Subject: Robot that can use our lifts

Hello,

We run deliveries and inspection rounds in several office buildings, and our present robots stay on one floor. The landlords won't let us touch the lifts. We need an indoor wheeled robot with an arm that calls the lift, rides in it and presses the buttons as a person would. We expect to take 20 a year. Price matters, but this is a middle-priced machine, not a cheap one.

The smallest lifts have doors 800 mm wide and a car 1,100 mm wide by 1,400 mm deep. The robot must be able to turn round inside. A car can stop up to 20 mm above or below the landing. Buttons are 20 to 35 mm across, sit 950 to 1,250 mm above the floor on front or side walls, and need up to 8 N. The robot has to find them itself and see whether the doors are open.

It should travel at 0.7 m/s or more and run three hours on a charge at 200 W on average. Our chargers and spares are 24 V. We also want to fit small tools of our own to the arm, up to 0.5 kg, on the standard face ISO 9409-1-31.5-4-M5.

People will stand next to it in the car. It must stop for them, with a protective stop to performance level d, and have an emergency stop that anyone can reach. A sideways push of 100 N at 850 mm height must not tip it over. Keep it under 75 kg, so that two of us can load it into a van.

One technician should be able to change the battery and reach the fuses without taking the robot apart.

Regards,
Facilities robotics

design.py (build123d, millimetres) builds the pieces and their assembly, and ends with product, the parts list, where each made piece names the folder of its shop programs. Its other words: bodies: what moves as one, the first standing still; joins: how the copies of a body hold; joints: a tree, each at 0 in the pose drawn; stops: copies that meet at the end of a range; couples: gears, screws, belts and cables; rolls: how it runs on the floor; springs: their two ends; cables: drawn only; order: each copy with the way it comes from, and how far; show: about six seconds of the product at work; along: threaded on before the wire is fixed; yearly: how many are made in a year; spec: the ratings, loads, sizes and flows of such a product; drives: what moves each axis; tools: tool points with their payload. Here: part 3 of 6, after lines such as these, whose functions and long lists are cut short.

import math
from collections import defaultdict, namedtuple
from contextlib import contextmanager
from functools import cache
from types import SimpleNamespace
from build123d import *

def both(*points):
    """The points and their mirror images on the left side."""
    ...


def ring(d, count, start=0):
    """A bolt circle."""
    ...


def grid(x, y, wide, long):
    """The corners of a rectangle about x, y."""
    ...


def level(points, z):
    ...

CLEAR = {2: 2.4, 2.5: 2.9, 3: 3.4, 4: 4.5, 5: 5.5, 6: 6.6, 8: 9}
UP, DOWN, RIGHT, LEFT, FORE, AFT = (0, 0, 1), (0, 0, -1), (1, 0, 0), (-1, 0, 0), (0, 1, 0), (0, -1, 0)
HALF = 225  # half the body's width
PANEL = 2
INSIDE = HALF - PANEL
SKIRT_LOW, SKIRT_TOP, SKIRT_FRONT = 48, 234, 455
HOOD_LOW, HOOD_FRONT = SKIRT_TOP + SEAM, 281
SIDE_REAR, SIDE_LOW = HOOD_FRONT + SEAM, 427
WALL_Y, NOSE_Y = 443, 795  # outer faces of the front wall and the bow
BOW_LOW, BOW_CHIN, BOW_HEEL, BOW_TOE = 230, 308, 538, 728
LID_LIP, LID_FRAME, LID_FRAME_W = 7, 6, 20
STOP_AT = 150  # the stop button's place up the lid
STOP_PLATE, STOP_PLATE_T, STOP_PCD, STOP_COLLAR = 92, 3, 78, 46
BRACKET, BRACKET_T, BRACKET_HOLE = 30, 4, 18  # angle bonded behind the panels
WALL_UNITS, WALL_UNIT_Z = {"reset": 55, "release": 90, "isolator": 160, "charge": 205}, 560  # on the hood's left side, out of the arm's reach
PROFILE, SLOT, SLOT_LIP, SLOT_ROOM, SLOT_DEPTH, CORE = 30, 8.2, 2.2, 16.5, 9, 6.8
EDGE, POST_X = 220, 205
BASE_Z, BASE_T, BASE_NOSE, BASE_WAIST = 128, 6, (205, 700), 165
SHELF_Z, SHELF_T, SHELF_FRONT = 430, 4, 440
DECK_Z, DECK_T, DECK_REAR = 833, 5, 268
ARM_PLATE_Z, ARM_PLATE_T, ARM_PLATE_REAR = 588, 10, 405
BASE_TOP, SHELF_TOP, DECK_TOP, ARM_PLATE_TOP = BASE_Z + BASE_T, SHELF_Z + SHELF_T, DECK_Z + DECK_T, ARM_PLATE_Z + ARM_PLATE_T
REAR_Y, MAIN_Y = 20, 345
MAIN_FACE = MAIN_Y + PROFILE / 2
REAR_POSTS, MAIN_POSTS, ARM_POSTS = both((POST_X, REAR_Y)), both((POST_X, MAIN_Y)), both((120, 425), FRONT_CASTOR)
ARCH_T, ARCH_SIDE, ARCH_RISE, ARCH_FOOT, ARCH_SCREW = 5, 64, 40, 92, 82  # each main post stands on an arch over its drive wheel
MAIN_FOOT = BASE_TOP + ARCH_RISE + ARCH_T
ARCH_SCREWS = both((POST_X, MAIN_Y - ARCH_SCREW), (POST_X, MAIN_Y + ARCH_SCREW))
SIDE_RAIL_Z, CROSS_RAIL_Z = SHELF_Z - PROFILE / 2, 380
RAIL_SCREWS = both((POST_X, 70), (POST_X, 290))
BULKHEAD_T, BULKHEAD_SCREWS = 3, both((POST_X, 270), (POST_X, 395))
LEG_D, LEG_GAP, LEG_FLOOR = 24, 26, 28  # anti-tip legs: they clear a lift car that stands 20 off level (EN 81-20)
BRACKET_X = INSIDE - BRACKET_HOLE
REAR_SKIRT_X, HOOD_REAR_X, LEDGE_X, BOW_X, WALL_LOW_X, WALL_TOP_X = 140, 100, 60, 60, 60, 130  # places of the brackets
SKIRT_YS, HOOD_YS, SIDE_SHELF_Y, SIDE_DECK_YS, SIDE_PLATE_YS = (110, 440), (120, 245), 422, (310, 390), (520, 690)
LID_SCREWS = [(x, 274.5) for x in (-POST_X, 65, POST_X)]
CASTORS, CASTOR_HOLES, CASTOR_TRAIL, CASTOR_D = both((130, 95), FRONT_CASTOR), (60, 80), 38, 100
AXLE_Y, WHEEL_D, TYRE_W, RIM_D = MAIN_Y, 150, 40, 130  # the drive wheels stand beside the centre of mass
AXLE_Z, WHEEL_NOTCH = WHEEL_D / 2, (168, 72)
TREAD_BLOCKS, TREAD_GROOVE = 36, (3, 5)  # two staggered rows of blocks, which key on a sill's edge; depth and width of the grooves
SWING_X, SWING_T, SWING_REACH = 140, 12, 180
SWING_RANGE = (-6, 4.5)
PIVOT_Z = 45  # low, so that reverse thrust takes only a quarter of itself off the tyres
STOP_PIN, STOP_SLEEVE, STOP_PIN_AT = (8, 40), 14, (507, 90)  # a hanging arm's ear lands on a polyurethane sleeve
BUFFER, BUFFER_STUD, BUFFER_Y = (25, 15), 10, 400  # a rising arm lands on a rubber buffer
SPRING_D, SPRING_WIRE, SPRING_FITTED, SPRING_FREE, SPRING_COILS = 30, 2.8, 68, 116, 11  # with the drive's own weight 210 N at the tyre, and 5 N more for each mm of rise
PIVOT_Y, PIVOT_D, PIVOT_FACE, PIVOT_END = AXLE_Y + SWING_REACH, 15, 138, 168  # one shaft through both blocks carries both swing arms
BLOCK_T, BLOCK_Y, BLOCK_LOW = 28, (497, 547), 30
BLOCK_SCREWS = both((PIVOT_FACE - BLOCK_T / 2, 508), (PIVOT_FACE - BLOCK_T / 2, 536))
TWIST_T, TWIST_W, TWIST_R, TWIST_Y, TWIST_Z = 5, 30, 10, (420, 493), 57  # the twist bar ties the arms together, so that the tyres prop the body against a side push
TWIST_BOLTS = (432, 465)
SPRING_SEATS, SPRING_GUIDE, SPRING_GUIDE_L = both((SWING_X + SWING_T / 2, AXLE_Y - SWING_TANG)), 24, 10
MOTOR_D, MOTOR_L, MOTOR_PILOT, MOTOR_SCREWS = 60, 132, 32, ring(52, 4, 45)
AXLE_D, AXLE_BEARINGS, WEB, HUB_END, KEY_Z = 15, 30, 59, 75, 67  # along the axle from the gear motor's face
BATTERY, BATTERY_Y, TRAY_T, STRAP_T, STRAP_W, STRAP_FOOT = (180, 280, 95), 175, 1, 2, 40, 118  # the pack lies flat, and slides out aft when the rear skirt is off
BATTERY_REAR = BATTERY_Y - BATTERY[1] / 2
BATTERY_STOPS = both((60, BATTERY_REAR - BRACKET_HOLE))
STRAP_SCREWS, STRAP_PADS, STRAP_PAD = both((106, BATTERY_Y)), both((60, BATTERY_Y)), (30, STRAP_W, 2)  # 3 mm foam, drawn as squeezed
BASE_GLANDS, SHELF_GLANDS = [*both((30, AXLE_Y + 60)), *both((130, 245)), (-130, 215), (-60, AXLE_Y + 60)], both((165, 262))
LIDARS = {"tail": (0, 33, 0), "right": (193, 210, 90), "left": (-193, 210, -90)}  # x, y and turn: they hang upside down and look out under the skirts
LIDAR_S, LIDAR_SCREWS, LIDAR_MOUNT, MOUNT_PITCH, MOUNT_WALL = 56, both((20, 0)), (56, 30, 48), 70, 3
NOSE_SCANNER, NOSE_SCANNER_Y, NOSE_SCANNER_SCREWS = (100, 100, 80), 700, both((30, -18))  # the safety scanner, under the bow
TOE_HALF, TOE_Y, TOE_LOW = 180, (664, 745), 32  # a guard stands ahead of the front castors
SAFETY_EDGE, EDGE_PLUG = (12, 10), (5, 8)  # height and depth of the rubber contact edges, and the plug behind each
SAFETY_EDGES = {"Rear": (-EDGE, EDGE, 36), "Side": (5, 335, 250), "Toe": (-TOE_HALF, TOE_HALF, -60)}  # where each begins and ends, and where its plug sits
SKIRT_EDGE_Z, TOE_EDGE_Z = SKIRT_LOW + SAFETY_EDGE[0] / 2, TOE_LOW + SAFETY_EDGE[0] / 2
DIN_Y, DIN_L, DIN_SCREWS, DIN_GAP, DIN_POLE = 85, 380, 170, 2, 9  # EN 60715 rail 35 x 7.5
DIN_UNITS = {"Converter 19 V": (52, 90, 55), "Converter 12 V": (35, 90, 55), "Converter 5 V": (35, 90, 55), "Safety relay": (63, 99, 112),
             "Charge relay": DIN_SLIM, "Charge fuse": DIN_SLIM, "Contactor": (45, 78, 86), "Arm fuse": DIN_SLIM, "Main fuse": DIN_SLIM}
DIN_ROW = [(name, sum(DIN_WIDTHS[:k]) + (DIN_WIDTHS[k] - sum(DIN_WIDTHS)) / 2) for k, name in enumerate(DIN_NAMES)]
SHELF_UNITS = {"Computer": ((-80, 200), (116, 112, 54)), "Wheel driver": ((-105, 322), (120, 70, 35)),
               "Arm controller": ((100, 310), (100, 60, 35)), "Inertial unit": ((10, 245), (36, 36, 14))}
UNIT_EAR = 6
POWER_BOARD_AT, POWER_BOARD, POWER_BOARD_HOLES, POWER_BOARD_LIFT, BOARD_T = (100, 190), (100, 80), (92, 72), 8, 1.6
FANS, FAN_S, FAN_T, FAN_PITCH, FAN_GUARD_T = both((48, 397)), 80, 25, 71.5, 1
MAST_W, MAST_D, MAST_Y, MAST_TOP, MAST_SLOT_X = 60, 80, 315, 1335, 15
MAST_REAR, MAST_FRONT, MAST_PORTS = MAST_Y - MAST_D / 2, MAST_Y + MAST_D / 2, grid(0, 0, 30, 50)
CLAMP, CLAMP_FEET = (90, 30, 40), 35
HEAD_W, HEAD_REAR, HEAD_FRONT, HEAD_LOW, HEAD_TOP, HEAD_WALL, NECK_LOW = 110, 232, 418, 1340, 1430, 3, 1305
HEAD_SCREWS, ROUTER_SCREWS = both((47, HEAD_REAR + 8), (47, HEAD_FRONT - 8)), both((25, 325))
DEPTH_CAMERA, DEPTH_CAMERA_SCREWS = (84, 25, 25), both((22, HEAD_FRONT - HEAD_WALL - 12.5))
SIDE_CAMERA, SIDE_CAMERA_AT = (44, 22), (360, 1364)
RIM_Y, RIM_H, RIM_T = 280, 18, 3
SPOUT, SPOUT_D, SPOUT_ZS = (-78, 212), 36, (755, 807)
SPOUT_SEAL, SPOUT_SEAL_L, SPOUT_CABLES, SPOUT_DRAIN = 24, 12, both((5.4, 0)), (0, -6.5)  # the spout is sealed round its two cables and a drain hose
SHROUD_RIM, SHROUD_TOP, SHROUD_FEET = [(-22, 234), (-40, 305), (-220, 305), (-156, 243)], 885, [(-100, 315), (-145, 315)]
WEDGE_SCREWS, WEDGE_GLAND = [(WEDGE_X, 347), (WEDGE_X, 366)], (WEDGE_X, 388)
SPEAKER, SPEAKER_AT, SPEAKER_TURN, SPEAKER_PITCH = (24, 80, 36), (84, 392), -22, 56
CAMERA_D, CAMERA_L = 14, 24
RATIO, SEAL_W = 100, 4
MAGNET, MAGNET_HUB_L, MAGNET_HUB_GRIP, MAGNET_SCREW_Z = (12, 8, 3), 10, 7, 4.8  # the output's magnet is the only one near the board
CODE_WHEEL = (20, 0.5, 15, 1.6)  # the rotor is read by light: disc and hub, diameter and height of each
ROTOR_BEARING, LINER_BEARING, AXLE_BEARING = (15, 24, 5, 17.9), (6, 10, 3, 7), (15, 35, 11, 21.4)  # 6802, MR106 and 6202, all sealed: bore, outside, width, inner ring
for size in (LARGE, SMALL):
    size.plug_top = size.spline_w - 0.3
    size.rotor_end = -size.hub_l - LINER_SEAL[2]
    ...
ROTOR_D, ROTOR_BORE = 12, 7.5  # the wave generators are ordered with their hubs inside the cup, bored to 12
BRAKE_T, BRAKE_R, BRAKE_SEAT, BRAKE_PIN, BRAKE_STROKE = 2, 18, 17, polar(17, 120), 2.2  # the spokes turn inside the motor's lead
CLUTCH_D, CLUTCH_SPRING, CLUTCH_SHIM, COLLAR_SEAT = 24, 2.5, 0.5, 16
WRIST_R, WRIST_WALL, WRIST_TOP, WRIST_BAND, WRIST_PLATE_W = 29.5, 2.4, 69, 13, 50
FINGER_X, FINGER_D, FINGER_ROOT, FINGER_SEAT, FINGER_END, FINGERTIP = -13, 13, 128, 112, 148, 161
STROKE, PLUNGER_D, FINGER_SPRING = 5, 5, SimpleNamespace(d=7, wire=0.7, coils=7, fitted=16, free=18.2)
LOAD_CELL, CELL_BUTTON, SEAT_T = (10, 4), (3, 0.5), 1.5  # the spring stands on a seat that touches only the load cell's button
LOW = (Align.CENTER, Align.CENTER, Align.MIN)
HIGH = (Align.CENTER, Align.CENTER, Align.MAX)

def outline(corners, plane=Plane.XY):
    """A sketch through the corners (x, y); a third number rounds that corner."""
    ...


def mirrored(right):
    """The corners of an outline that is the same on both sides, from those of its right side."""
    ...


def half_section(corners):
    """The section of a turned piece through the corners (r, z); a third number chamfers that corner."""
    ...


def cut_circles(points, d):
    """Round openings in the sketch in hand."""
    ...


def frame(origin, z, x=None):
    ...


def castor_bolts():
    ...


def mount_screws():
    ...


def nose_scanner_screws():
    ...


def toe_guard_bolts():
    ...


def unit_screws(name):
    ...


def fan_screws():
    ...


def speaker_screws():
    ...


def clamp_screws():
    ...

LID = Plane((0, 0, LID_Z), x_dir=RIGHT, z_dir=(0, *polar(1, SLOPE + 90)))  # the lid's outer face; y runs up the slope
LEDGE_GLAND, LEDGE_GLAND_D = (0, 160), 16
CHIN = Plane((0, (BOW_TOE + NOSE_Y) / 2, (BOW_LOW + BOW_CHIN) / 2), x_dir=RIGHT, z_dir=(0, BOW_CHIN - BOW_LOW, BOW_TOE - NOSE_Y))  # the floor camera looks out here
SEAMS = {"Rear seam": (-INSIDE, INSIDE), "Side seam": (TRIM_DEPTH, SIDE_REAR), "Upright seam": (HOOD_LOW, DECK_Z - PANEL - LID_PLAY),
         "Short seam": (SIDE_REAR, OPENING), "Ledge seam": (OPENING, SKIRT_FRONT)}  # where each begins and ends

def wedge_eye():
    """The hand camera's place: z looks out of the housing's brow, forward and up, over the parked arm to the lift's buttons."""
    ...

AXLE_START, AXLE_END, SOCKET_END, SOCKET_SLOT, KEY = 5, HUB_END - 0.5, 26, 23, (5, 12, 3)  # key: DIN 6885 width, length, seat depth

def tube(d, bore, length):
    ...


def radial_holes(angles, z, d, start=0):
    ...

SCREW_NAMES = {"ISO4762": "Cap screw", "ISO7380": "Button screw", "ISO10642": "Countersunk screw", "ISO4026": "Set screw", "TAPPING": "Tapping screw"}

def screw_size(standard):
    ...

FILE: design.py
def make_standoff(d, high, stud, flats):
    with BuildPart() as standoff:
        with BuildSketch():
            RegularPolygon(flats / 2, 6, major_radius=False)
        extrude(amount=high)
        Cylinder(d / 2, stud, align=HIGH)
        with Locations((0, 0, high)):
            Cylinder(d / 2, 0.7 * high, align=HIGH, mode=Mode.SUBTRACT)
    return standoff.part


def make_pivot_shaft():
    r = PIVOT_D / 2
    with BuildPart() as shaft:
        revolve(half_section([(0, -PIVOT_END), (r, -PIVOT_END, 0.5), (r, PIVOT_END, 0.5), (0, PIVOT_END)]), Axis.Z)
        with Locations(frame((0, 0, PIVOT_END), DOWN), frame((0, 0, -PIVOT_END), UP)):
            Cylinder(3, 14, align=LOW, mode=Mode.SUBTRACT)
    return shaft.part


def make_key():
    with BuildPart() as key:
        with BuildSketch():
            SlotOverall(KEY[1], KEY[0])
        extrude(amount=KEY[0])
        chamfer(key.edges().group_by(Axis.Z)[0] + key.edges().group_by(Axis.Z)[-1], 0.3)
    return key.part


def make_ball_ring(size, outer):
    """The row of balls is a ridge on the inner ring that runs in the outer ring's groove."""
    bore, outside, wide, inner = size
    r0, r1, half = (inner / 2 + 0.1, outside / 2, 0.55) if outer else (bore / 2, inner / 2, 0.5)
    r, middle = r0 if outer else r1, wide / 2
    balls = [(r, middle - half), (r + 0.6, middle - half), (r + 0.6, middle + half), (r, middle + half)]
    with BuildPart() as race:
        edge = [(r0, 0.3), (r1 - 1.3, 0.3), (r1 - 1.3, 0), (r1, 0, 0.3), (r1, wide, 0.3), (r1 - 1.3, wide), (r1 - 1.3, wide - 0.3), (r0, wide - 0.3), *balls[::-1]]
        revolve(half_section(edge if outer else [(r0, 0, 0.3), (r1, 0), *balls, (r1, wide), (r0, wide, 0.3)]), Axis.Z)
    return race.part


def make_grommet(hole, t):
    r, bore = hole / 2, hole / 2 - 2.5
    with BuildPart() as grommet:
        revolve(half_section([(bore, -1.5), (r, -1.5), (r + 0.8, 0), (r, 0), (r, t), (r + 2, t), (r + 2, t + 1.5, 0.8), (bore, t + 1.5)]), Axis.Z)
    return grommet.part


def make_spout_seal():
    r = SPOUT_SEAL / 2 + 1
    with BuildPart() as seal:
        revolve(half_section([(0, -2), (r + 2, -2), (r + 2, 0), (r, 0), (r, SPOUT_SEAL_L, 1.2), (0, SPOUT_SEAL_L)]), Axis.Z)
        for holes, d in ((SPOUT_CABLES, 5), ([SPOUT_DRAIN], 6)):
            with Locations(*holes):
                Cylinder(d / 2, 3 * SPOUT_SEAL_L, mode=Mode.SUBTRACT)
    return seal.part


# ---------------------------------------------------------------- bought units of the base

CASTOR_PLATE_T, CASTOR_TOP = 3, -13
CASTOR_AXLE = frame((-CASTOR_TRAIL, 0, CASTOR_D / 2 - BASE_Z), FORE)


def make_castor_plate():
    with BuildPart() as plate:
        with BuildSketch():
            RectangleRounded(100, 85, 7.5)
            cut_circles(grid(0, 0, *CASTOR_HOLES[::-1]), CLEAR[8])
        extrude(amount=-CASTOR_PLATE_T)
        revolve(half_section([(0, -19), (6, -19), (9, -15.7), (6, -15.7), (6, -7.5), (29, -7.5), (23, -3), (0, -3)]), Axis.Z)  # upper race and king pin
    return plate.part


def make_castor_fork():
    with BuildPart() as fork:
        with BuildSketch(Plane.YZ):
            with Locations((0, CASTOR_TOP - BASE_Z)):
                RectangleRounded(49, 2 * BASE_Z, 6)
                RectangleRounded(44, 2 * BASE_Z - 5, 3.5, mode=Mode.SUBTRACT)
        extrude(amount=CASTOR_D, both=True)
        side = [(32, CASTOR_TOP), (-32, CASTOR_TOP), (-32, CASTOR_TOP - 10), (-55, -92, 11), (-34, -92, 11), (32, CASTOR_TOP - 10)]
        extrude(outline(side, Plane.XZ), CASTOR_D, both=True, mode=Mode.INTERSECT)
        with Locations((0, 0, CASTOR_TOP)):
            Cone(32, 29.5, 5, align=LOW)
            Cylinder(6.1, 30, mode=Mode.SUBTRACT)
        with Locations(CASTOR_AXLE):
            Cylinder(5, 65)
            with Locations((0, 0, 27.5), (0, 0, -27.5)):
                Cylinder(8.5, 6)
    return fork.part


def make_castor_wheel():
    r = CASTOR_D / 2
    side = [(5.1, 21.8), (11, 21.8), (11, 6.5), (33, 6.5), (33, 15), (38, 15), (38, 16), (r, 16, 5)]
    with BuildPart() as wheel:
        revolve(outline([*side, *[(c[0], -c[1], *c[2:]) for c in reversed(side)]], Plane.XZ), Axis.Z)
    return wheel.part


MOTOR_GLAND = -110


def make_gear_motor():
    r = MOTOR_D / 2
    with BuildPart() as case:
        revolve(half_section([(0, -MOTOR_L), (r - 2, -MOTOR_L, 2), (r - 2, -95), (r, -95), (r, -46), (r - 1, -46), (r - 1, -43), (r, -43), (r, 0, 1),
                              (MOTOR_PILOT / 2 - 0.05, 0), (MOTOR_PILOT / 2 - 0.05, 3, 0.4), (6.1, 3), (6.1, -5), (9.1, -5), (9.1, -10), (0, -10)]), Axis.Z)
        with Locations(frame((0, 0, MOTOR_GLAND), RIGHT)):
            Cylinder(6, r + 4, align=LOW)
        with Locations(*MOTOR_SCREWS):
            Cylinder(2.5, 10, align=HIGH, mode=Mode.SUBTRACT)
    return case.part


def make_gear_motor_shaft():
    with BuildPart() as shaft:
        revolve(half_section([(0, -9.9), (9, -9.9), (9, -5.1), (5.99, -5.1), (5.99, SOCKET_END - 2, 0.5), (0, SOCKET_END - 2)]), Axis.Z)
        with BuildSketch(Plane.YZ):
            with Locations((0, 14)):
                SlotOverall(16, 3.97, rotation=90)
        extrude(amount=7.6)
    return shaft.part


def make_tyre():
    r, R = RIM_D / 2, WHEEL_D / 2
    with BuildPart() as tyre:
        revolve(outline([(r, 0), (R, 0, 6), (R, TYRE_W, 6), (r, TYRE_W)], Plane.XZ), Axis.Z)
        for row in (0, 1):
            with BuildSketch(Plane.XY.offset(row * (TYRE_W / 2 - 1))):
                with PolarLocations(R, TREAD_BLOCKS, row * 180 / TREAD_BLOCKS):
                    Rectangle(2 * TREAD_GROOVE[0], TREAD_GROOVE[1])
            extrude(amount=TYRE_W / 2 + 1, mode=Mode.SUBTRACT)
    return tyre.part


def make_buffer():
    r, high = BUFFER[0] / 2, BUFFER[1]
    with BuildPart() as buffer:
        revolve(half_section([(0, -high), (r, -high, 1), (r, 0), (3, 0), (3, BUFFER_STUD, 0.6), (0, BUFFER_STUD)]), Axis.Z)
    return buffer.part


BATTERY_PLUG, BATTERY_PLUG_X, BATTERY_GRIP, BATTERY_GRIP_Z = (36, 18, 30), 60, (100, 26, 14), 62  # both on the pack's rear face


def make_battery():
    with BuildPart() as battery:
        Box(*BATTERY, align=LOW)
        fillet(battery.edges(), 4)
        wide, deep, high = BATTERY_GRIP
        with BuildSketch(Plane((BATTERY_PLUG_X - BATTERY_PLUG[0] - wide / 2, -BATTERY[1] / 2, BATTERY_GRIP_Z))):
            RectangleRounded(wide, 2 * deep, 12)
            RectangleRounded(wide - 10, 2 * deep - 10, 7, mode=Mode.SUBTRACT)
        extrude(amount=high / 2, both=True)
        with Locations((BATTERY_PLUG_X, -BATTERY[1] / 2, BATTERY_GRIP_Z)):
            Box(*BATTERY_PLUG, align=(Align.CENTER, Align.MAX, Align.CENTER))
    return battery.part


def make_strap_pad():
    with BuildPart() as pad:
        Box(*STRAP_PAD, align=LOW)
    return pad.part


def make_lidar():
    with BuildPart() as lidar:
        Box(LIDAR_S, LIDAR_S, 24, align=LOW)
        fillet(lidar.edges().filter_by(Axis.Z), 8)
        revolve(outline([(0, 24), (25, 24), (23, 48, 4), (0, 48)], Plane.XZ), Axis.Z)
        with Locations(*LIDAR_SCREWS):
            Cylinder(1.5, 10, align=LOW, mode=Mode.SUBTRACT)
    return lidar.part


def make_safety_scanner():
    wide, long, high = NOSE_SCANNER
    with BuildPart() as scanner:
        Box(wide, long, high / 2, align=LOW)
        fillet(scanner.edges().filter_by(Axis.Z), 20)
        revolve(outline([(0, high / 2), (wide / 2 - 12, high / 2), (wide / 2 - 2, high - 8), (wide / 2 - 2, high, 3), (0, high)], Plane.XZ), Axis.Z)
        with Locations(*NOSE_SCANNER_SCREWS):
            Cylinder(2.5, 10, align=LOW, mode=Mode.SUBTRACT)
    return scanner.part


def make_safety_edge(name):
    """x runs along it from its plug, z outward."""
    (start, end, plug), (high, deep) = SAFETY_EDGES[name], SAFETY_EDGE
    with BuildPart() as edge:
        extrude(outline(mirrored([(high / 2, 0), (high / 2, deep, 5)]), Plane.YZ.offset(start - plug)), end - start)
        Cylinder(EDGE_PLUG[0] / 2, EDGE_PLUG[1], align=HIGH)
    return edge.part


DIN_H, DIN_SHOULDER = 7.5, 16


def make_din_rail():
    with BuildPart() as rail:
        extrude(outline(mirrored([(13.5, 0), (13.5, DIN_H - 1), (17.5, DIN_H - 1), (17.5, DIN_H), (12.5, DIN_H), (12.5, 1)]), Plane.YZ), DIN_L / 2, both=True)
        with Locations(*both((DIN_SCREWS, 0))):
            Cylinder(CLEAR[4] / 2, 1, align=LOW, mode=Mode.SUBTRACT)
    return rail.part


def make_din_unit(name):
    """A module that clips on the rail, with a row of push-in terminals on each shoulder."""
    wide, long, high = DIN_UNITS[name]
    side = mirrored([(17.5, DIN_H), (17.5, DIN_H - 1), (15.5, DIN_H - 1), (15.5, 3), (long / 2, 3), (long / 2, high - DIN_SHOULDER), (22.5, high - DIN_SHOULDER), (22.5, high, 2)])
    with BuildPart() as unit:
        extrude(outline(side, Plane.YZ), wide / 2, both=True)
        with Locations((0, 0, high - DIN_SHOULDER)), GridLocations(DIN_POLE, long - 16, wide // DIN_POLE, 2):
            Box(6, 8, 1, mode=Mode.SUBTRACT)
    return unit.part


def make_shelf_unit(name):
    """A boxed unit with two ears, and its sockets on top."""
    (wide, long, high), rows = SHELF_UNITS[name][1], 3 if name == "Computer" else 2
    with BuildPart() as unit:
        Box(wide, long, high, align=LOW)
        fillet(unit.edges().filter_by(Axis.Z), 4)
        with BuildSketch():
            RectangleRounded(wide + 4 * UNIT_EAR, 20, 4)
            cut_circles(both((wide / 2 + UNIT_EAR, 0)), CLEAR[4])
        extrude(amount=2)
        with Locations((0, 0, high)), GridLocations(20, (long - 20) / (rows - 1), max(wide // 22, 1), rows):
            Box(14, 8, 1, mode=Mode.SUBTRACT)
    return unit.part


def make_fan_guard():
    with BuildPart() as guard:
        with BuildSketch():
            RectangleRounded(FAN_S, FAN_S, 3.5)
            for k in range(5):
                Circle(38 - 7 * k, mode=Mode.SUBTRACT)
                Circle(32.5 - 7 * k)
            Rectangle(FAN_S - 2, 2.5)
            Rectangle(2.5, FAN_S - 2)
            cut_circles(grid(0, 0, FAN_PITCH, FAN_PITCH), CLEAR[4])
        extrude(amount=FAN_GUARD_T)
    return guard.part


def make_fan_frame():
    with BuildPart() as housing:
        with BuildSketch(Plane.XY, Plane.XY.offset(FAN_T - 4)):
            RectangleRounded(FAN_S, FAN_S, 3.5)
        extrude(amount=4)
        with Locations(*grid(0, 0, FAN_PITCH, FAN_PITCH)):
            Cylinder(3.5, FAN_T, align=LOW)
            Cylinder(4.3 / 2, FAN_T, align=LOW, mode=Mode.SUBTRACT)
        Cylinder(FAN_S / 2 - 0.2, FAN_T, align=LOW)
        Cylinder(38.2, FAN_T, align=LOW, mode=Mode.SUBTRACT)
        Cylinder(17.5, 3, align=LOW)
        with PolarLocations(0, 2, angular_range=180):
            Box(FAN_S - 2, 4, 3, align=LOW)
    return housing.part


def make_fan_rotor():
    with BuildPart() as rotor:
        with Locations((0, 0, 14)):
            Cylinder(17.5, 21.2)
            with PolarLocations(26, 7):
                Box(19, 22, 1, rotation=(48, 0, 0))
    return rotor.part


def make_stop_body():
    with BuildPart() as body:
        revolve(half_section([(0, -13), (11, -13), (11, 0), (14.75, 0), (14.75, 11, 1), (9.2, 11), (9.2, 5), (0, 5)]), Axis.Z)
    return body.part


def make_stop_head():
    with BuildPart() as head:
        revolve(outline([(0, 10.2), (9, 10.2), (9, 20), (15, 20, 1.5), (15, 39, 9), (0, 39)], Plane.XZ), Axis.Z)
    return head.part


def make_stop_contacts():
    with BuildPart() as contacts:
        with Locations((0, 0, -13)):
            Box(29, 29, 6, align=HIGH)
        with Locations((0, 0, -19)), GridLocations(10, 0, 2, 1):
            Box(9.7, 38, 28, align=HIGH)
    return contacts.part


def make_ring_nut():
    with BuildPart() as nut:
        add(tube(29, 22, 6))
        with PolarLocations(14.5, 12):
            Cylinder(1.4, 6, align=LOW, mode=Mode.SUBTRACT)
    return nut.part


WALL_UNIT_DEPTH = 36


def make_wall_unit(bore):
    """The threaded body of a switch or socket for a 22 mm hole."""
    with BuildPart() as body:
        revolve(half_section([(0, -WALL_UNIT_DEPTH), (10, -WALL_UNIT_DEPTH), (10, -14), (11, -14), (11, 0), (14.5, 0), (14.5, 4, 1), (bore / 2, 4), (bore / 2, -6), (0, -6)]), Axis.Z)
    return body.part


def make_isolator_knob():
    with BuildPart() as knob:
        revolve(half_section([(0, -5.8), (4.9, -5.8), (4.9, 4.2), (14, 4.2), (14, 8), (0, 8)]), Axis.Z)
        with BuildSketch(Plane.XY.offset(8)):
            SlotOverall(38, 8)
        extrude(amount=12)
    return knob.part


def make_speaker():
    wide, long, high = SPEAKER
    with BuildPart() as speaker:
        Box(wide, long, high, align=LOW)
        fillet(speaker.edges().filter_by_position(Axis.Z, 1, high), 3)
        with Locations((0, SPEAKER_PITCH / 2), (0, -SPEAKER_PITCH / 2)):
            Cylinder(2, 8, align=LOW, mode=Mode.SUBTRACT)
        with Locations((-wide / 2, 0, high / 2)), GridLocations(0, 6, 1, 11):
            Box(2, 3, high - 14, mode=Mode.SUBTRACT)
    return speaker.part


def make_mini_camera():
    r = CAMERA_D / 2
    with BuildPart() as camera:
        revolve(half_section([(0, -CAMERA_L), (r, -CAMERA_L, 0.5), (r, 0, 0.5), (4, 0), (3, -1), (0, -1)]), Axis.Z)
    return camera.part


def make_depth_camera():
    wide, deep, high = DEPTH_CAMERA
    with BuildPart() as camera:
        Box(wide, deep, high, align=LOW)
        fillet(camera.edges().filter_by(Axis.Y), 8)
        with Locations(*[frame((x, deep / 2, high / 2), FORE) for x in (-25, -8, 8, 25)]):
            Cylinder(4.5, 2, mode=Mode.SUBTRACT)
        with Locations(*[(x, 0) for x, _ in DEPTH_CAMERA_SCREWS]):
            Cylinder(1.5, 6, align=LOW, mode=Mode.SUBTRACT)
    return camera.part


def make_side_camera():
    r, high = SIDE_CAMERA[0] / 2, SIDE_CAMERA[1]
    with BuildPart() as camera:
        revolve(outline([(0, 0), (r, 0), (r, high, 3), (12, high), (10, high - 2), (0, high - 2)], Plane.XZ), Axis.Z)
        with Locations(*ring(28, 2)):
            Cylinder(1.5, 7, align=LOW, mode=Mode.SUBTRACT)
    return camera.part


ROUTER = (80, 74, 25)


def make_router():
    with BuildPart() as router:
        Box(*ROUTER, align=HIGH)
        fillet(router.edges().filter_by(Axis.Z), 3)
        with Locations(*[(x, 0) for x, _ in ROUTER_SCREWS]):
            Cylinder(1.5, 7, align=HIGH, mode=Mode.SUBTRACT)
    return router.part


def make_antenna_jack():
    with BuildPart() as jack:
        revolve(half_section([(0, -9), (1.5, -9), (1.5, -2.5), (4.5, -2.5), (4.5, 0), (3.175, 0), (3.175, 14, 0.4), (2.3, 14), (2.3, 12), (0, 12)]), Axis.Z)
    return jack.part


# ---------------------------------------------------------------- bought units of the arm

def make_circular_spline(s):
    r = s.spline / 2
    with BuildPart() as spline:
        revolve(half_section([(0.501 * s.teeth, 0), (r, 0, 0.5), (r, s.spline_w, 0.5), (0.501 * s.teeth, s.spline_w)]), Axis.Z)  # its fine teeth are drawn smooth
        with Locations(*ring(s.spline_pcd, s.spline_n)):
            Cylinder(CLEAR[s.spline_m] / 2, s.spline_w, align=LOW, mode=Mode.SUBTRACT)
    return spline.part


def make_flexspline(s):
    r, t, low, bore, boss = 0.4965 * s.teeth, 0.012 * s.teeth, s.cup_face, s.boss_bore / 2, s.boss / 2
    with BuildPart() as cup:
        revolve(half_section([(bore, low, 0.3), (boss, low), (boss, low + t / 2), (r - 4 * t, low + t / 2), (r - t / 2, low + 4 * t), (r - t / 2, -t), (r, 0), (r, s.spline_w),
                              (r - 1.5 * t, s.spline_w), (r - 1.5 * t, low + 4.5 * t), (r - 4.5 * t, low + 1.5 * t), (boss, low + 1.5 * t), (boss, low + s.boss_t), (bore, low + s.boss_t)]), Axis.Z)
        with Locations(*level(ring(s.boss_pcd, 6, 30), low)):
            Cylinder(CLEAR[s.boss_m] / 2, s.boss_t, align=LOW, mode=Mode.SUBTRACT)
    return cup.part


def set_screw_z(s):
    return -s.hub_l / 2


def make_wave_generator(s):
    r, mid, ball, top = 0.475 * s.teeth, 0.41 * s.teeth, 0.07 * s.teeth, s.plug_top
    with BuildPart() as plug:
        revolve(half_section([(ROTOR_D / 2, -s.hub_l), (s.hub / 2, -s.hub_l, 0.3), (s.hub / 2, 0), (r, 0, 0.3), (r, top), (mid + ball / 2, top), (mid + ball / 2, top - 1),
                              (mid - ball / 2, top - 1), (mid - ball / 2, top), (ROTOR_D / 2, top, 0.3)]), Axis.Z)
        radial_holes((0, 270), set_screw_z(s), s.set_screw[0])
    return plug.part


def make_roller_ring(s, outer):
    (bore, outside, wide), p, h = s.bearing, s.rollers / 2, 0.707 * s.roller
    c = wide / 2
    track = [(p + 0.25, 0), (outside / 2, 0, 0.4), (outside / 2, wide, 0.4), (p + 0.25, wide), (p + 0.25, c + h), (p + 0.25 + h, c), (p + 0.25, c - h)]
    rollers = [(bore / 2, 0, 0.4), (p - 0.25, 0), (p - 0.25, c - h), (p, c - h), (p + h, c), (p, c + h), (p - 0.25, c + h), (p - 0.25, wide), (bore / 2, wide, 0.4)]
    with BuildPart() as race:
        revolve(half_section(track if outer else rollers), Axis.Z)
    return race.part


def make_stator_stack(s):
    with BuildPart() as stack:
        revolve(half_section([(s.gap_d / 2, 0), (s.stator / 2, 0, 0.2), (s.stator / 2, s.stack_l, 0.2), (s.gap_d / 2, s.stack_l)]), Axis.Z)
        with Locations((0, 0, s.stack_l / 2)), PolarLocations(s.gap_d / 2, s.slots):
            Box(2.4, 1.2, s.stack_l, mode=Mode.SUBTRACT)
    return stack.part


def make_windings(s):
    inner, outer = s.gap_d / 2 + 1.3, s.stator / 2 - 1.6
    with BuildPart() as windings:
        for foot, top in ((0, -s.winding), (s.stack_l, s.stack_l + s.winding)):
            revolve(half_section([(inner, foot), (outer, foot), (outer, top, 1), (inner, top, 1)]), Axis.Z)
    return windings.part


def make_motor_rotor(s):
    r, bore = s.gap_d / 2 - s.gap, s.rotor_bore / 2
    with BuildPart() as rotor:
        revolve(half_section([(bore, -2, 0.3), (r, -2), (r, s.stack_l + 2), (bore, s.stack_l + 2, 0.3)]), Axis.Z)
        with Locations((0, 0, s.stack_l / 2)), PolarLocations(r, s.poles):
            Box(r - bore, 0.5, s.stack_l + 4, mode=Mode.SUBTRACT)
    return rotor.part


def make_lip_seal(s):
    r, R = s.seal[0] / 2, s.seal[1] / 2 + 0.08  # its rubber case is oversize
    with BuildPart() as seal:
        revolve(half_section([(r + 0.4, 0), (R, 0), (R, SEAL_W, 0.2), (R - 1, SEAL_W), (R - 1, 1), (r + 1.3, 1), (r + 1.3, 3.2), (r + 0.4, 3.2), (r, 2.6), (r, 2), (r + 0.4, 1.2)]), Axis.Z)
    return seal.part


def make_grease_seal(bore, outside, wide):
    """A springless lip seal; its open side, on top, faces the grease."""
    r, R, back = bore / 2, outside / 2 + 0.08, 0.3 * wide
    with BuildPart() as seal:
        revolve(half_section([(r + 0.3, 0), (R, 0, 0.2), (R, wide), (R - 0.7, wide), (R - 0.7, back), (r + 0.8, back), (r + 0.5, 0.9 * wide), (r, 0.85 * wide), (r, 0.6 * wide)]), Axis.Z)
    return seal.part


def make_output_magnet():
    d, bore, high = MAGNET
    with BuildPart() as magnet:
        revolve(half_section([(bore / 2, 0, 0.2), (d / 2, 0), (d / 2, high), (bore / 2, high, 0.2)]), Axis.Z)
    return magnet.part


def make_code_wheel():
    disc, t, hub, high = CODE_WHEEL
    bore = ROTOR_D / 2 + 0.01
    with BuildPart() as wheel:
        revolve(half_section([(bore, 0, 0.2), (hub / 2, 0), (hub / 2, high), (disc / 2, high), (disc / 2, high + t), (bore, high + t)]), Axis.Z)
    return wheel.part


def make_clutch_spring():
    return tube(CLUTCH_D, BRAKE_SEAT + 0.5, CLUTCH_SPRING)  # its waves are drawn as a plain ring of the fitted height


SOLENOID_L = 10


def make_brake_solenoid():
    with BuildPart() as solenoid:
        revolve(half_section([(1.55, 0), (4, 0, 0.3), (4, SOLENOID_L, 0.3), (0, SOLENOID_L), (0, 7.6), (1.55, 7.6)]), Axis.Z)
    return solenoid.part


def make_load_cell():
    (d, high), (button, proud) = LOAD_CELL, CELL_BUTTON
    with BuildPart() as cell:
        revolve(half_section([(0, -high), (d / 2, -high, 0.3), (d / 2, -proud), (button / 2, -proud), (button / 2, 0, 0.2), (0, 0)]), Axis.Z)
    return cell.part


AMPLIFIER, AMPLIFIER_X = (8, 18, 3), 2


def make_amplifier():
    with BuildPart() as amplifier:
        Box(*AMPLIFIER, align=LOW)
    return amplifier.part


def make_fingertip():
    low, r = FINGER_END + STROKE + 0.5, PLUNGER_D / 2
    with BuildPart() as tip:
        revolve(outline([(r, low), (5.5, low), (5.5, FINGERTIP, 3), (0, FINGERTIP), (0, FINGERTIP - 2), (r, FINGERTIP - 2)], Plane.XZ), Axis.Z)
    return tip.part


GLAND_STEM = WRIST_WALL + 1.6


def make_elbow_gland():
    with BuildPart() as gland:
        barb = -WRIST_WALL - 0.2
        revolve(half_section([(0, 0), (0, -GLAND_STEM), (2.8, -GLAND_STEM), (3.5, barb), (3, barb), (3, 0)]), Axis.Z)
        Cylinder(6.5, 15, align=LOW)
        fillet(gland.edges().group_by(Axis.Z)[-1], 4)
        with Locations(frame((0, 0, 8), RIGHT)):
            Cylinder(5, 20, align=LOW)
    return gland.part


# ---------------------------------------------------------------- assembly
# Every screw of the running gear and of the arm that goes into metal gets medium thread lock; the castors have lock nuts.

PLACES, BODIES, JOINS, ORDER = defaultdict(list), defaultdict(list, frame=[]), [], []
BENCH = [ORDER]  # the lists of steps that are being written, innermost last


def xyz(point):
    return [round(v, 3) + 0.0 for v in Vector(point)]


class Jig:
    """Puts pieces on one body. Places and directions are given in the jig's own frame."""

    def __init__(self, body="frame", at=Location()):
        self.body, self.at = body, at

    def within(self, at, body=None):
        return Jig(body or self.body, self.at * at)

    def point(self, *p):
        return (self.at * Pos(*p)).position

    def way(self, direction):
        return xyz((self.point(*direction) - self.point(0, 0, 0)).normalized())

    def place(self, piece, at=Location(), **joins):
        PLACES[piece].append(self.at * at)
        copy = f"{piece}-{len(PLACES[piece])}"
        BODIES[self.body].append(copy)
        JOINS.extend([copy, other, how] for how, other in joins.items())
        return copy

    def step(self, copies, way=None, travel=60, **more):
        BENCH[-1].append({"put": list(copies), **({"from": self.way(way), "travel": travel} if way else {}), **more})

    def put(self, piece, at=Location(), way=None, travel=60, **joins):
        copy = self.place(piece, at, **joins)
        self.step([copy], way, travel)
        return copy

    def put_all(self, piece, places, way, travel=60, **joins):
        copies = [self.place(piece, at, **joins) for at in places]
        self.step(copies, way, travel)
        return copies

    def fit(self, group, way, travel):
        self.step([f"@{group}"], way, travel)

    def screws(self, standard, points, along=None, sunk=0):
        """Screws with their heads at the points; with no direction they are driven toward the jig's z axis."""
        kind, size = standard.split()
        for seats in [points] if along else [[p] for p in points]:
            way = tuple(-Vector(along)) if along else (*seats[0][:2], 0)
            self.put_all(f"{SCREW_NAMES[kind]} {size}", [frame(p, way) for p in seats], way, screw_size(standard)[2] + sunk + 4)

    def hammer_nuts(self, points, out, along):
        """Each is dropped into the slot under its point, and turned a quarter."""
        for p in points:
            copy = self.place("Hammer nut", frame(Vector(p) - Vector(out) * SLOT_LIP, out, along))
            self.step([copy], out, 12, turn={"at": xyz(self.point(*p)), "axis": self.way(out), "angle": 90})

    def brackets(self, kind, panel, points, inward, up, way=None):
        """Bonds brackets to a panel; the points are their screw holes in the face that they stand on."""
        places = [frame(Vector(p) - Vector(inward) * BRACKET_HOLE, up, inward) for p in points]
        self.put_all(f"{kind} bracket", places, way or inward, 20, glue=panel)


@contextmanager
def aside(group):
    """What is put inside is built on the bench, as a group."""
    BENCH.append([])
    yield
    ORDER.append({"group": group, "steps": BENCH.pop()})


FRAME = Jig()
JOINTS, DRIVES, COUPLES, STOPS, SPRINGS, WHEELS = [], [], [], [], [], []


def joint(name, kind, on, jig, axis=UP, at=(0, 0, 0), **more):
    JOINTS.append({"name": name, "type": kind, "on": on, "moves": jig.body, "at": xyz(jig.point(*at)), "axis": jig.way(axis), **more})


def upright(x):
    """The place of a flat side piece that is drawn in (y, z), with its left face at x."""
    return frame((x, 0, 0), RIGHT, FORE)


def across(y):
    """The place of a flat piece that is drawn in (x, z), with its front face at y."""
    return frame((0, y, 0), AFT, RIGHT)


EDGE_JIGS = {"rear": FRAME.within(frame((SAFETY_EDGES["Rear"][2], 0, SKIRT_EDGE_Z), AFT, RIGHT)),
             "toe": FRAME.within(frame((SAFETY_EDGES["Toe"][2], TOE_Y[1] + PANEL, TOE_EDGE_Z), FORE, RIGHT)),
             "right": FRAME.within(frame((HALF, SAFETY_EDGES["Side"][2], SKIRT_EDGE_Z), RIGHT, FORE)),
             "left": FRAME.within(frame((-HALF, SAFETY_EDGES["Side"][2], SKIRT_EDGE_Z), LEFT, FORE))}


def castor_nuts(points, travel):
    FRAME.put_all("Lock nut M8", [frame((x, y, BASE_Z - CASTOR_PLATE_T), DOWN, FORE) for x, y in points], DOWN, travel)


def fit_castors():
    for k, (x, y) in enumerate(CASTORS, 1):
        seat = FRAME.within(Pos(x, y, BASE_Z) * Rot(Z=90))
        fork, wheel = seat.within(Pos(), f"castor {k}"), seat.within(CASTOR_AXLE, f"castor wheel {k}")
        parts = [seat.place("Castor plate"), fork.place("Castor fork"), wheel.place("Castor wheel")]
        FRAME.step(parts, DOWN, 40)
        joint(f"castor swivel {k}", "hinge", "frame", fork)
        joint(f"castor roll {k}", "hinge", fork.body, wheel)
        WHEELS.append([f"castor roll {k}", parts[2]])
    plain = [p for p in castor_bolts() if p not in toe_guard_bolts()]
    FRAME.screws("ISO4762 M8x20", level(plain, BASE_TOP), DOWN)
    castor_nuts(plain, 12)
    with aside("toe guard"):
        guard = FRAME.put("Toe guard")
        EDGE_JIGS["toe"].put("Toe safety edge", way=UP, travel=15, glue=guard)
    FRAME.fit("toe guard", UP, 120)
    FRAME.screws("ISO4762 M8x25", level(toe_guard_bolts(), BASE_TOP + PANEL), DOWN)
    castor_nuts(toe_guard_bolts(), 125)


def fit_frame():
    with aside("frame"):
        rails = [FRAME.place("Side rail", frame((x, REAR_Y + PROFILE / 2, SIDE_RAIL_Z), FORE, RIGHT)) for x, _ in REAR_POSTS]
        FRAME.put("Rear post", Pos(*REAR_POSTS[0], BASE_TOP))
        FRAME.step(rails[:1], FORE)
        FRAME.put("Main post", Pos(*MAIN_POSTS[0], MAIN_FOOT), FORE)
        FRAME.put_all("Cross rail", [frame((POST_X - PROFILE / 2, y, CROSS_RAIL_Z), LEFT, FORE) for y in (REAR_Y, MAIN_Y)], LEFT)
        FRAME.put("Rear post", Pos(*REAR_POSTS[1], BASE_TOP), LEFT)
        FRAME.put("Main post", Pos(*MAIN_POSTS[1], MAIN_FOOT), LEFT)
        FRAME.step(rails[1:], UP)
        sunk = PROFILE / 2 - SLOT_DEPTH
        for y, way in ((REAR_Y - sunk, FORE), (MAIN_Y + sunk, AFT)):
            FRAME.screws("ISO4762 M8x35", both((POST_X, y, SIDE_RAIL_Z)), way)
        for side in (1, -1):
            FRAME.screws("ISO4762 M8x35", [(side * (POST_X + sunk), y, CROSS_RAIL_Z) for y in (REAR_Y, MAIN_Y)], (-side, 0, 0))
        FRAME.put_all("Wheel arch", [Pos(x, y, BASE_TOP) for x, y in MAIN_POSTS], DOWN)
        FRAME.screws("ISO7380 M8x20", level(MAIN_POSTS, MAIN_FOOT - ARCH_T), UP)
    FRAME.fit("frame", UP, 60)
    FRAME.screws("ISO10642 M6x12", level(ARCH_SCREWS, BASE_Z), UP)
    FRAME.put_all("Arm post", [Pos(x, y, BASE_TOP) for x, y in ARM_POSTS], UP)
    FRAME.screws("ISO4762 M8x20", level(ARM_POSTS[:2], BASE_Z), UP)
    FRAME.screws("ISO10642 M8x20", level(ARM_POSTS[2:], BASE_Z), UP)
    FRAME.put_all("Anti-tip leg", [Pos(x, y, LEG_GAP) for x, y in REAR_POSTS], DOWN, 30)
    FRAME.screws("ISO4762 M8x50", level(REAR_POSTS, BASE_Z - LEG_FLOOR), UP, sunk=BASE_Z - LEG_GAP - LEG_FLOOR)


def fit_pivot():
    """The shaft lines up the two blocks, and is locked in them with retaining compound. Gives the stop sleeves by their side."""
    blocks, sleeves = [], {}
    for name, side in (("right", 1), ("left", -1)):
        out = (side, 0, 0)
        with aside(f"{name} pivot"):
            blocks.append(FRAME.put("Pivot block", Pos(side * (PIVOT_FACE - BLOCK_T / 2), 0, 0)))
            pin = FRAME.put("Stop pin", frame((side * (SWING_X + SWING_T - STOP_PIN[1]), *STOP_PIN_AT), out), out, 30, press=blocks[-1])
            sleeves[side] = FRAME.put("Stop sleeve", frame((side * PIVOT_FACE, *STOP_PIN_AT), out), out, 20, glue=pin)
        FRAME.fit(f"{name} pivot", DOWN, 30)
    shaft = FRAME.put("Pivot shaft", frame((0, PIVOT_Y, PIVOT_Z), RIGHT), RIGHT, 2 * PIVOT_END)
    JOINS.extend([shaft, block, "glue"] for block in blocks)
    FRAME.screws("ISO4762 M6x20", level(BLOCK_SCREWS, BASE_TOP), DOWN)
    return sleeves

def fit_wheel(name, side, sleeve):
    out, seat = (side, 0, 0), (side * SPRING_SEATS[0][0], SPRING_SEATS[0][1])
    buffer = FRAME.put("Buffer", Pos(seat[0], BUFFER_Y, BASE_Z), DOWN, 15)
    swing = Jig(f"{name} swing arm", frame((side * SWING_X, AXLE_Y, AXLE_Z), out, FORE))
    wheel = swing.within(Pos(), f"{name} wheel")
    with aside(f"{name} axle"):
        axle = wheel.put("Axle")
        outers = []
        for z in (AXLE_BEARINGS, AXLE_BEARINGS + AXLE_BEARING[2]):
            outers.append(swing.place("Axle bearing outer ring", Pos(0, 0, z)))
            swing.step([outers[-1], wheel.place("Axle bearing inner ring", Pos(0, 0, z), press=axle)], UP)
        swing.put("Axle housing", way=UP)
        swing.put("Bearing retainer", way=DOWN, travel=30)
    with aside(f"{name} drive"):
        arm = Jig(swing.body).put("Swing arm", frame((min(side * SWING_X, side * (SWING_X + SWING_T)), AXLE_Y, AXLE_Z), RIGHT, FORE))
        Jig(swing.body, frame((side * SWING_X, PIVOT_Y, PIVOT_Z), out)).put("Pivot bush", way=DOWN, travel=35, press=arm)
        motor = [swing.place("Gear motor"), wheel.place("Gear motor shaft")]
        swing.step(motor, DOWN, 35)
        swing.fit(f"{name} axle", UP, 30)
        swing.screws("ISO4762 M5x25", level(MOTOR_SCREWS, SWING_T + 6), DOWN)
        wheel.put("Wheel spacer", way=UP, travel=30)
        wheel.put("Wheel key", frame((AXLE_D / 2 - KEY[2], 0, KEY_Z), RIGHT, UP), RIGHT, 10)
        with aside(f"{name} tyre"):
            hub = wheel.put("Wheel")
            tyre = wheel.put("Tyre", Pos(0, 0, HUB_END - TYRE_W), UP, glue=hub)
        wheel.fit(f"{name} tyre", UP, 60)
        wheel.put("Wheel washer", Pos(0, 0, HUB_END), UP, 10)
        wheel.screws("ISO7380 M6x12", [(0, 0, HUB_END + 1.6)], DOWN)
        spring = Jig(swing.body).put("Wheel spring", Pos(*seat, BASE_Z - SPRING_FITTED), UP, 20)
    FRAME.fit(f"{name} drive", out, 260)
    end = FRAME.within(frame((side * PIVOT_END, PIVOT_Y, PIVOT_Z), out))
    end.put("Wheel washer", way=UP, travel=10)
    end.screws("ISO7380 M6x12", [(0, 0, 1.6)], DOWN)
    FRAME.put("Spring guide", Pos(*seat, BASE_Z), UP, 20, press=base_plate)
    joint(f"{name} suspension", "hinge", "frame", Jig(swing.body), LEFT, (side * SWING_X, PIVOT_Y, PIVOT_Z), range=list(SWING_RANGE))
    joint(f"{name} wheel", "hinge", swing.body, wheel, (0, 0, -side))
    STOPS.extend({"joint": f"{name} suspension", "at": angle, "between": [arm, stop]} for angle, stop in zip(SWING_RANGE, (sleeve, buffer)))
    SPRINGS.append({"copy": spring, "from": [swing.body, [*seat, BASE_Z - SPRING_FITTED]], "to": ["frame", [*seat, BASE_Z]]})
    DRIVES.append({"joint": f"{name} wheel", "by": motor, "rated": 7, "peak": 14, "speed": 600, "brake": True})
    WHEELS.append([f"{name} wheel", tyre])
    return swing


def fit_twist_bar():
    bar = Jig(SWING_ARMS[1].body).put("Twist bar", frame((0, TWIST_Y[1], TWIST_Z), AFT, UP), DOWN, 60)
    for side, swing in SWING_ARMS.items():
        arm, inward = Jig(swing.body), (-side, 0, 0)
        arm.screws("ISO4762 M8x30", [(side * (SWING_X + SWING_T), y, TWIST_Z) for y in TWIST_BOLTS], inward)
        arm.put_all("Lock nut M8", [frame((side * (SWING_X - TWIST_T), y, TWIST_Z), inward) for y in TWIST_BOLTS], inward, 20)
    right, left = ([swing.body, [side * (SWING_X - TWIST_T / 2), TWIST_Y[0], TWIST_Z]] for side, swing in SWING_ARMS.items())
    SPRINGS.append({"copy": bar, "from": right, "to": left})


def fit_battery_bay():
    FRAME.put("Battery tray", Pos(0, BATTERY_Y, BASE_TOP), UP, 200)
    with aside("battery strap"):
        strap = FRAME.put("Battery strap", Pos(0, BATTERY_Y, BASE_TOP + TRAY_T) * Rot(Z=90))
        FRAME.put_all("Strap pad", [Pos(x, y, BASE_TOP + TRAY_T + BATTERY[2]) for x, y in STRAP_PADS], DOWN, 20, glue=strap)
    FRAME.fit("battery strap", UP, 300)
    FRAME.screws("ISO7380 M6x10", level(STRAP_SCREWS, BASE_TOP + TRAY_T + STRAP_T), DOWN)


def fit_battery():
    FRAME.put("Battery", Pos(0, BATTERY_Y, BASE_TOP + TRAY_T), AFT, 330)
    FRAME.put_all("Tapped bracket", [frame((x, BATTERY_REAR, BASE_TOP), UP, AFT) for x, _ in BATTERY_STOPS], AFT, 40)
    FRAME.screws("ISO7380 M4x10", level(BATTERY_STOPS, BASE_Z), UP)


def fit_scanners():
    FRAME.put("Safety scanner", Pos(0, NOSE_SCANNER_Y, BASE_TOP + PANEL), UP)
    FRAME.screws("ISO4762 M5x16", level(nose_scanner_screws(), BASE_Z), UP)
    for name, (x, y, turn) in LIDARS.items():
        mount = FRAME.within(Pos(x, y, BASE_Z - LIDAR_MOUNT[2]) * Rot(Z=turn))
        with aside(f"{name} scanner"):
            mount.put("Scanner mount")
            mount.put("Laser scanner", Rot(X=180), DOWN)
            mount.screws("ISO4762 M3x12", level(LIDAR_SCREWS, MOUNT_WALL), DOWN, sunk=LIDAR_MOUNT[2] - MOUNT_WALL)
        mount.fit(f"{name} scanner", DOWN, 130)
    FRAME.screws("ISO7380 M4x8", level(mount_screws(), BASE_Z - MOUNT_WALL), UP)


def fit_front():
    ledge_seats = both((POST_X, MAIN_FACE, HOOD_LOW - PANEL - BRACKET_HOLE))
    feet = both((LEDGE_X, SKIRT_FRONT + BRACKET_HOLE, BASE_TOP))
    FRAME.hammer_nuts(ledge_seats + [(x, MAIN_FACE, z) for x, z in BULKHEAD_SCREWS], FORE, UP)
    hangers = FRAME.put_all("Plain bracket", [frame((x, y, z + BRACKET_HOLE), FORE, DOWN) for x, y, z in ledge_seats], FORE, 20)
    FRAME.screws("ISO7380 M4x10", [(x, y + BRACKET_T, z) for x, y, z in ledge_seats], AFT)
    with aside("ledge"):
        ledge = FRAME.put("Ledge")
        FRAME.put("Ledge grommet", frame((LEDGE_GLAND[0], SKIRT_FRONT - PANEL, LEDGE_GLAND[1]), FORE), FORE, 15, snap=ledge)
        FRAME.brackets("Plain", ledge, feet, FORE, UP)
    FRAME.fit("ledge", UP, 470)
    JOINS.extend([ledge, hanger, "glue"] for hanger in hangers)
    FRAME.screws("ISO7380 M4x10", [(x, y, z + BRACKET_T) for x, y, z in feet], DOWN)
    FRAME.put("Bulkhead", across(MAIN_FACE + BULKHEAD_T), UP, 600)
    FRAME.screws("ISO7380 M4x10", [(x, MAIN_FACE + BULKHEAD_T, z) for x, z in BULKHEAD_SCREWS], AFT)


def fit_shelf():
    FRAME.hammer_nuts(level(RAIL_SCREWS, SHELF_Z), UP, FORE)
    with aside("shelf"):
        shelf = FRAME.put("Shelf", Pos(0, 0, SHELF_Z))
        FRAME.put_all("Shelf grommet", [Pos(x, y, SHELF_Z) for x, y in SHELF_GLANDS], UP, 15, snap=shelf)
        rail = FRAME.put("DIN rail", Pos(0, DIN_Y, SHELF_TOP), UP)
        FRAME.screws("ISO7380 M4x6", both((DIN_SCREWS, DIN_Y, SHELF_TOP + 1)), DOWN)
        for name, x in DIN_ROW:
            FRAME.put(name, Pos(x, DIN_Y, SHELF_TOP), RIGHT, DIN_L / 2 - x + 40, clamp=rail)
        for name, (at, _) in SHELF_UNITS.items():
            FRAME.put(name, Pos(*at, SHELF_TOP), UP)
            FRAME.screws("ISO7380 M4x6", level(unit_screws(name), SHELF_TOP + 2), DOWN)
        corners = grid(*POWER_BOARD_AT, *POWER_BOARD_HOLES)
        FRAME.put_all("Standoff M3x8", [Pos(x, y, SHELF_TOP) for x, y in corners], UP, 15)
        FRAME.put("Power board", Pos(*POWER_BOARD_AT, SHELF_TOP + POWER_BOARD_LIFT), UP)
        FRAME.screws("ISO4762 M3x6", level(corners, SHELF_TOP + POWER_BOARD_LIFT + BOARD_T), DOWN)
        for k, (x, y) in enumerate(FANS, 1):
            rotor = Jig(f"fan {k}", frame((x, y, SHELF_TOP + FAN_T), DOWN, RIGHT))
            FRAME.step([FRAME.place("Fan frame", rotor.at), rotor.place("Fan rotor")], UP)
            joint(f"fan {k}", "hinge", "frame", rotor)
        FRAME.put_all("Fan guard", [Pos(x, y, SHELF_TOP + FAN_T) for x, y in FANS], UP, 15)
        FRAME.screws("ISO4762 M4x30", level(fan_screws(), SHELF_TOP + FAN_T + FAN_GUARD_T), DOWN)
        FRAME.put("Mast", Pos(0, MAST_Y, SHELF_TOP), UP)
        FRAME.screws("ISO4762 M8x20", [(x, MAST_Y + y, SHELF_Z) for x, y in MAST_PORTS], UP)
    FRAME.fit("shelf", UP, 430)
    FRAME.screws("ISO7380 M8x12", level(REAR_POSTS, SHELF_TOP), DOWN)
    FRAME.screws("ISO7380 M4x10", level(RAIL_SCREWS, SHELF_TOP), DOWN)


def seam(name, panel, origin, tongue, inward):
    """Bonds a black trim to a panel; origin is the middle of the trim's outer edge that lies away from the panel."""
    FRAME.put(name, frame(origin, Vector(tongue).cross(Vector(inward)), tongue), inward, 15, glue=panel)


def seam_middle(name):
    return sum(SEAMS[name]) / 2


def skirt_screws(feet):
    """They are driven from below, so that a skirt comes off with everything else in place."""
    FRAME.screws("ISO7380 M4x10", [(x, y, z - BRACKET_T) for x, y, z in feet], UP)


def fit_rear_skirt():
    feet = both((REAR_SKIRT_X, PANEL + BRACKET_HOLE, BASE_Z))
    with aside("rear skirt"):
        skirt = FRAME.put("Rear skirt", across(PANEL))
        seam("Rear seam", skirt, (0, 0, HOOD_LOW), DOWN, FORE)
        FRAME.brackets("Plain", skirt, feet, FORE, DOWN)
        EDGE_JIGS["rear"].put("Rear safety edge", way=UP, travel=15, glue=skirt)
    FRAME.fit("rear skirt", AFT, 60)
    skirt_screws(feet)


def fit_side_skirts():
    for name, side in (("right", 1), ("left", -1)):
        inward, own = (-side, 0, 0), [(side * BRACKET_X, y, BASE_Z) for y in SKIRT_YS]
        with aside(f"{name} skirt"):
            skirt = FRAME.put("Side skirt", upright(min(side * HALF, side * INSIDE)))
            for trim_, z in (("Side seam", HOOD_LOW), ("Short seam", SIDE_LOW), ("Ledge seam", HOOD_LOW)):
                seam(trim_, skirt, (side * HALF, seam_middle(trim_), z), DOWN, inward)
            FRAME.brackets("Plain", skirt, own, inward, DOWN)
            EDGE_JIGS[name].put("Side safety edge", way=UP, travel=15, glue=skirt)
        FRAME.fit(f"{name} skirt", (side, 0, 0), 60)
        skirt_screws(own)


FLOOR_EYE = FRAME.within(CHIN.location * Pos(0, 0, -PANEL))


def fit_bow():
    seats = both((ARM_POSTS[2][0], ARM_POSTS[2][1] + PROFILE / 2, BOW_LOW + PANEL + BRACKET_HOLE))
    FRAME.hammer_nuts(seats, FORE, UP)
    with aside("bow"):
        bow = FRAME.put("Bow")
        FRAME.put_all("Plain bracket", [frame((x, y, z - BRACKET_HOLE), FORE, UP) for x, y, z in seats], UP, 20, glue=bow)
        FRAME.brackets("Tapped", bow, both((BOW_X, NOSE_Y - PANEL - BRACKET_HOLE, ARM_PLATE_Z)), AFT, DOWN)
        holder = FLOOR_EYE.put("Camera holder", way=DOWN, travel=20, glue=bow)
        FLOOR_EYE.put("Miniature camera", way=DOWN, travel=30, glue=holder)
    FRAME.fit("bow", UP, 380)
    FRAME.screws("ISO7380 M4x10", [(x, y + BRACKET_T, z) for x, y, z in seats], AFT)


def fit_side_panels():
    for name, side in (("right", 1), ("left", -1)):
        inward, x = (-side, 0, 0), side * BRACKET_X
        with aside(f"{name} side"):
            panel = FRAME.put("Side panel", upright(min(side * HALF, side * INSIDE)))
            FRAME.brackets("Plain", panel, [(x, SIDE_SHELF_Y, SHELF_TOP)], inward, UP)
            FRAME.brackets("Tapped", panel, [(x, y, ARM_PLATE_Z) for y in SIDE_PLATE_YS] + [(x, y, DECK_Z) for y in SIDE_DECK_YS], inward, DOWN)
        FRAME.fit(f"{name} side", (side, 0, 0), 60)
    FRAME.screws("ISO7380 M4x8", both((BRACKET_X, SIDE_SHELF_Y, SHELF_TOP + BRACKET_T)), DOWN)


def wall_jig(name, body="frame"):
    return Jig(body, frame((-HALF, WALL_UNITS[name], WALL_UNIT_Z), LEFT, UP))


def fit_controls():
    knob = wall_jig("isolator", "isolator knob")
    isolator = [wall_jig("isolator").place("Isolator"), knob.place("Isolator knob")]
    FRAME.step(isolator, LEFT, 45)
    joint("isolator", "hinge", "frame", knob, range=[0, 90], holds_by=isolator)
    for name in ("reset", "release"):
        cap = wall_jig(name, f"{name} cap")
        FRAME.step([wall_jig(name).place(f"{name.title()} button"), cap.place(f"{name.title()} cap", Pos(0, 0, -3))], LEFT, 45)
        joint(name, "slide", "frame", cap, DOWN, range=[0, 3])
    wall_jig("charge").put("Charge socket", way=UP, travel=45)
    FRAME.put_all("Ring nut", [wall_jig(name).at * Pos(0, 0, -PANEL - 6) for name in WALL_UNITS], RIGHT, 40)


def fit_hood():
    rear = both((HOOD_REAR_X, PANEL + BRACKET_HOLE, SHELF_TOP))
    with aside("hood"):
        hood = FRAME.put("Hood", frame((0, 0, 0), FORE, UP))
        FRAME.brackets("Plain", hood, rear, FORE, UP)
        for side in (1, -1):
            FRAME.brackets("Plain", hood, [(side * BRACKET_X, y, SHELF_TOP) for y in HOOD_YS], (-side, 0, 0), UP)
            seam("Upright seam", hood, (side * HALF, SIDE_REAR, seam_middle("Upright seam")), AFT, (-side, 0, 0))
        fit_controls()
    FRAME.fit("hood", UP, 600)
    FRAME.screws("ISO7380 M4x8", [(x, y, z + BRACKET_T) for x, y, z in rear + both(*[(BRACKET_X, y, SHELF_TOP) for y in HOOD_YS])], DOWN)


def fit_front_wall():
    y = WALL_Y - PANEL - BRACKET_HOLE
    with aside("front wall"):
        wall = FRAME.put("Front wall", across(WALL_Y))
        FRAME.brackets("Plain", wall, both((WALL_LOW_X, y, ARM_PLATE_TOP)), AFT, UP)
        FRAME.brackets("Tapped", wall, both((WALL_TOP_X, y, DECK_Z)), AFT, DOWN)
    FRAME.fit("front wall", UP, 260)
    FRAME.screws("ISO7380 M4x10", both((WALL_LOW_X, y, ARM_PLATE_TOP + BRACKET_T)), DOWN)


def fit_deck():
    faces = both((MAST_SLOT_X, MAST_FRONT, DECK_TOP + CLAMP[2] / 2))
    FRAME.hammer_nuts(faces, FORE, UP)
    with aside("hand camera"):
        housing = FRAME.put("Camera housing", Pos(0, 0, DECK_TOP))
        FRAME.within(Pos(0, 0, DECK_TOP) * wedge_eye()).put("Miniature camera", way=UP, travel=30, glue=housing)
    with aside("deck"):
        deck = FRAME.put("Deck", Pos(0, 0, DECK_Z))
        FRAME.put("Deck grommet", frame((*WEDGE_GLAND, DECK_TOP), DOWN), DOWN, 15, snap=deck)
        FRAME.put("Mast clamp", Pos(0, MAST_FRONT, DECK_TOP), UP)
        FRAME.screws("ISO4762 M6x16", level(clamp_screws(), DECK_Z), UP)
        FRAME.fit("hand camera", UP, 30)
        FRAME.screws("TAPPING 2.9x13", level(WEDGE_SCREWS, DECK_Z), UP)
        FRAME.put("Speaker", Pos(*SPEAKER_AT, DECK_TOP) * Rot(Z=SPEAKER_TURN), UP)
        FRAME.screws("ISO7380 M4x10", level(speaker_screws(), DECK_Z), UP)
    FRAME.fit("deck", UP, 530)
    FRAME.screws("ISO4762 M4x30", [(x, y + CLAMP[1] - 6, z) for x, y, z in faces], AFT)
    FRAME.put("Right rim", Pos(HALF, RIM_Y, DECK_TOP) * Rot(Z=180), UP)
    FRAME.put("Left rim", Pos(-HALF, RIM_Y, DECK_TOP), UP)
    FRAME.screws("ISO7380 M8x20", level(MAIN_POSTS, DECK_TOP + RIM_T), DOWN)
    FRAME.screws("ISO7380 M4x12", both(*[(BRACKET_X, y, DECK_TOP + RIM_T) for y in SIDE_DECK_YS]), DOWN)
    FRAME.screws("ISO7380 M4x10", both((WALL_TOP_X, WALL_Y - PANEL - BRACKET_HOLE, DECK_TOP)), DOWN)


def fit_shroud():
    with aside("shroud"):
        shroud = FRAME.put("Shroud")
        FRAME.put("Spout seal", Pos(*SPOUT, SPOUT_ZS[0]), DOWN, 20, press=shroud)
    FRAME.fit("shroud", UP, 140)
    FRAME.screws("ISO7380 M4x8", level(SHROUD_FEET, DECK_TOP + 3), DOWN)


STOP_BUTTON = FRAME.within(LID.location * Pos(0, STOP_AT, STOP_PLATE_T + 1))


def fit_lid():
    """It goes on when the robot is wired, and comes off past the shroud and its cables; the contact block unclips from the stop button."""
    lid_jig, head = FRAME.within(LID.location), STOP_BUTTON.within(Pos(), "stop head")
    with aside("lid"):
        lid = FRAME.put("Lid")
        FRAME.put_all("Clinch nut", [frame((x, y, DECK_Z - PANEL), DOWN) for x, y in LID_SCREWS], DOWN, 10, press=lid)
        lid_jig.put("Lid frame", Pos(0, 0, -PANEL - LID_FRAME), DOWN, 10, glue=lid)
        plate = lid_jig.within(Pos(0, STOP_AT))
        plate.put("Stop plate", way=UP)
        plate.screws("ISO7380 M4x12", level(ring(STOP_PCD, 4, 45), STOP_PLATE_T), DOWN)
        plate.put_all("Lock nut M4", [frame((x, y, -PANEL), DOWN) for x, y in ring(STOP_PCD, 4, 45)], DOWN, 15)
        plate.put("Stop collar", Pos(0, 0, STOP_PLATE_T), UP)
        button = [STOP_BUTTON.place("Stop button body"), head.place("Stop button head")]
        STOP_BUTTON.step(button, UP, 30)
        plate.put("Ring nut", Pos(0, 0, -6), DOWN, 20)
        STOP_BUTTON.put("Stop button contacts", way=DOWN, travel=20)
    FRAME.fit("lid", AFT, 330)
    FRAME.screws("ISO7380 M4x10", level(LID_SCREWS, DECK_TOP), DOWN)
    joint("stop button", "slide", "frame", head, DOWN, range=[0, 5], holds_by=button)


SIDE_CAMERA_JIG = FRAME.within(frame((HEAD_W / 2, *SIDE_CAMERA_AT), RIGHT, FORE))
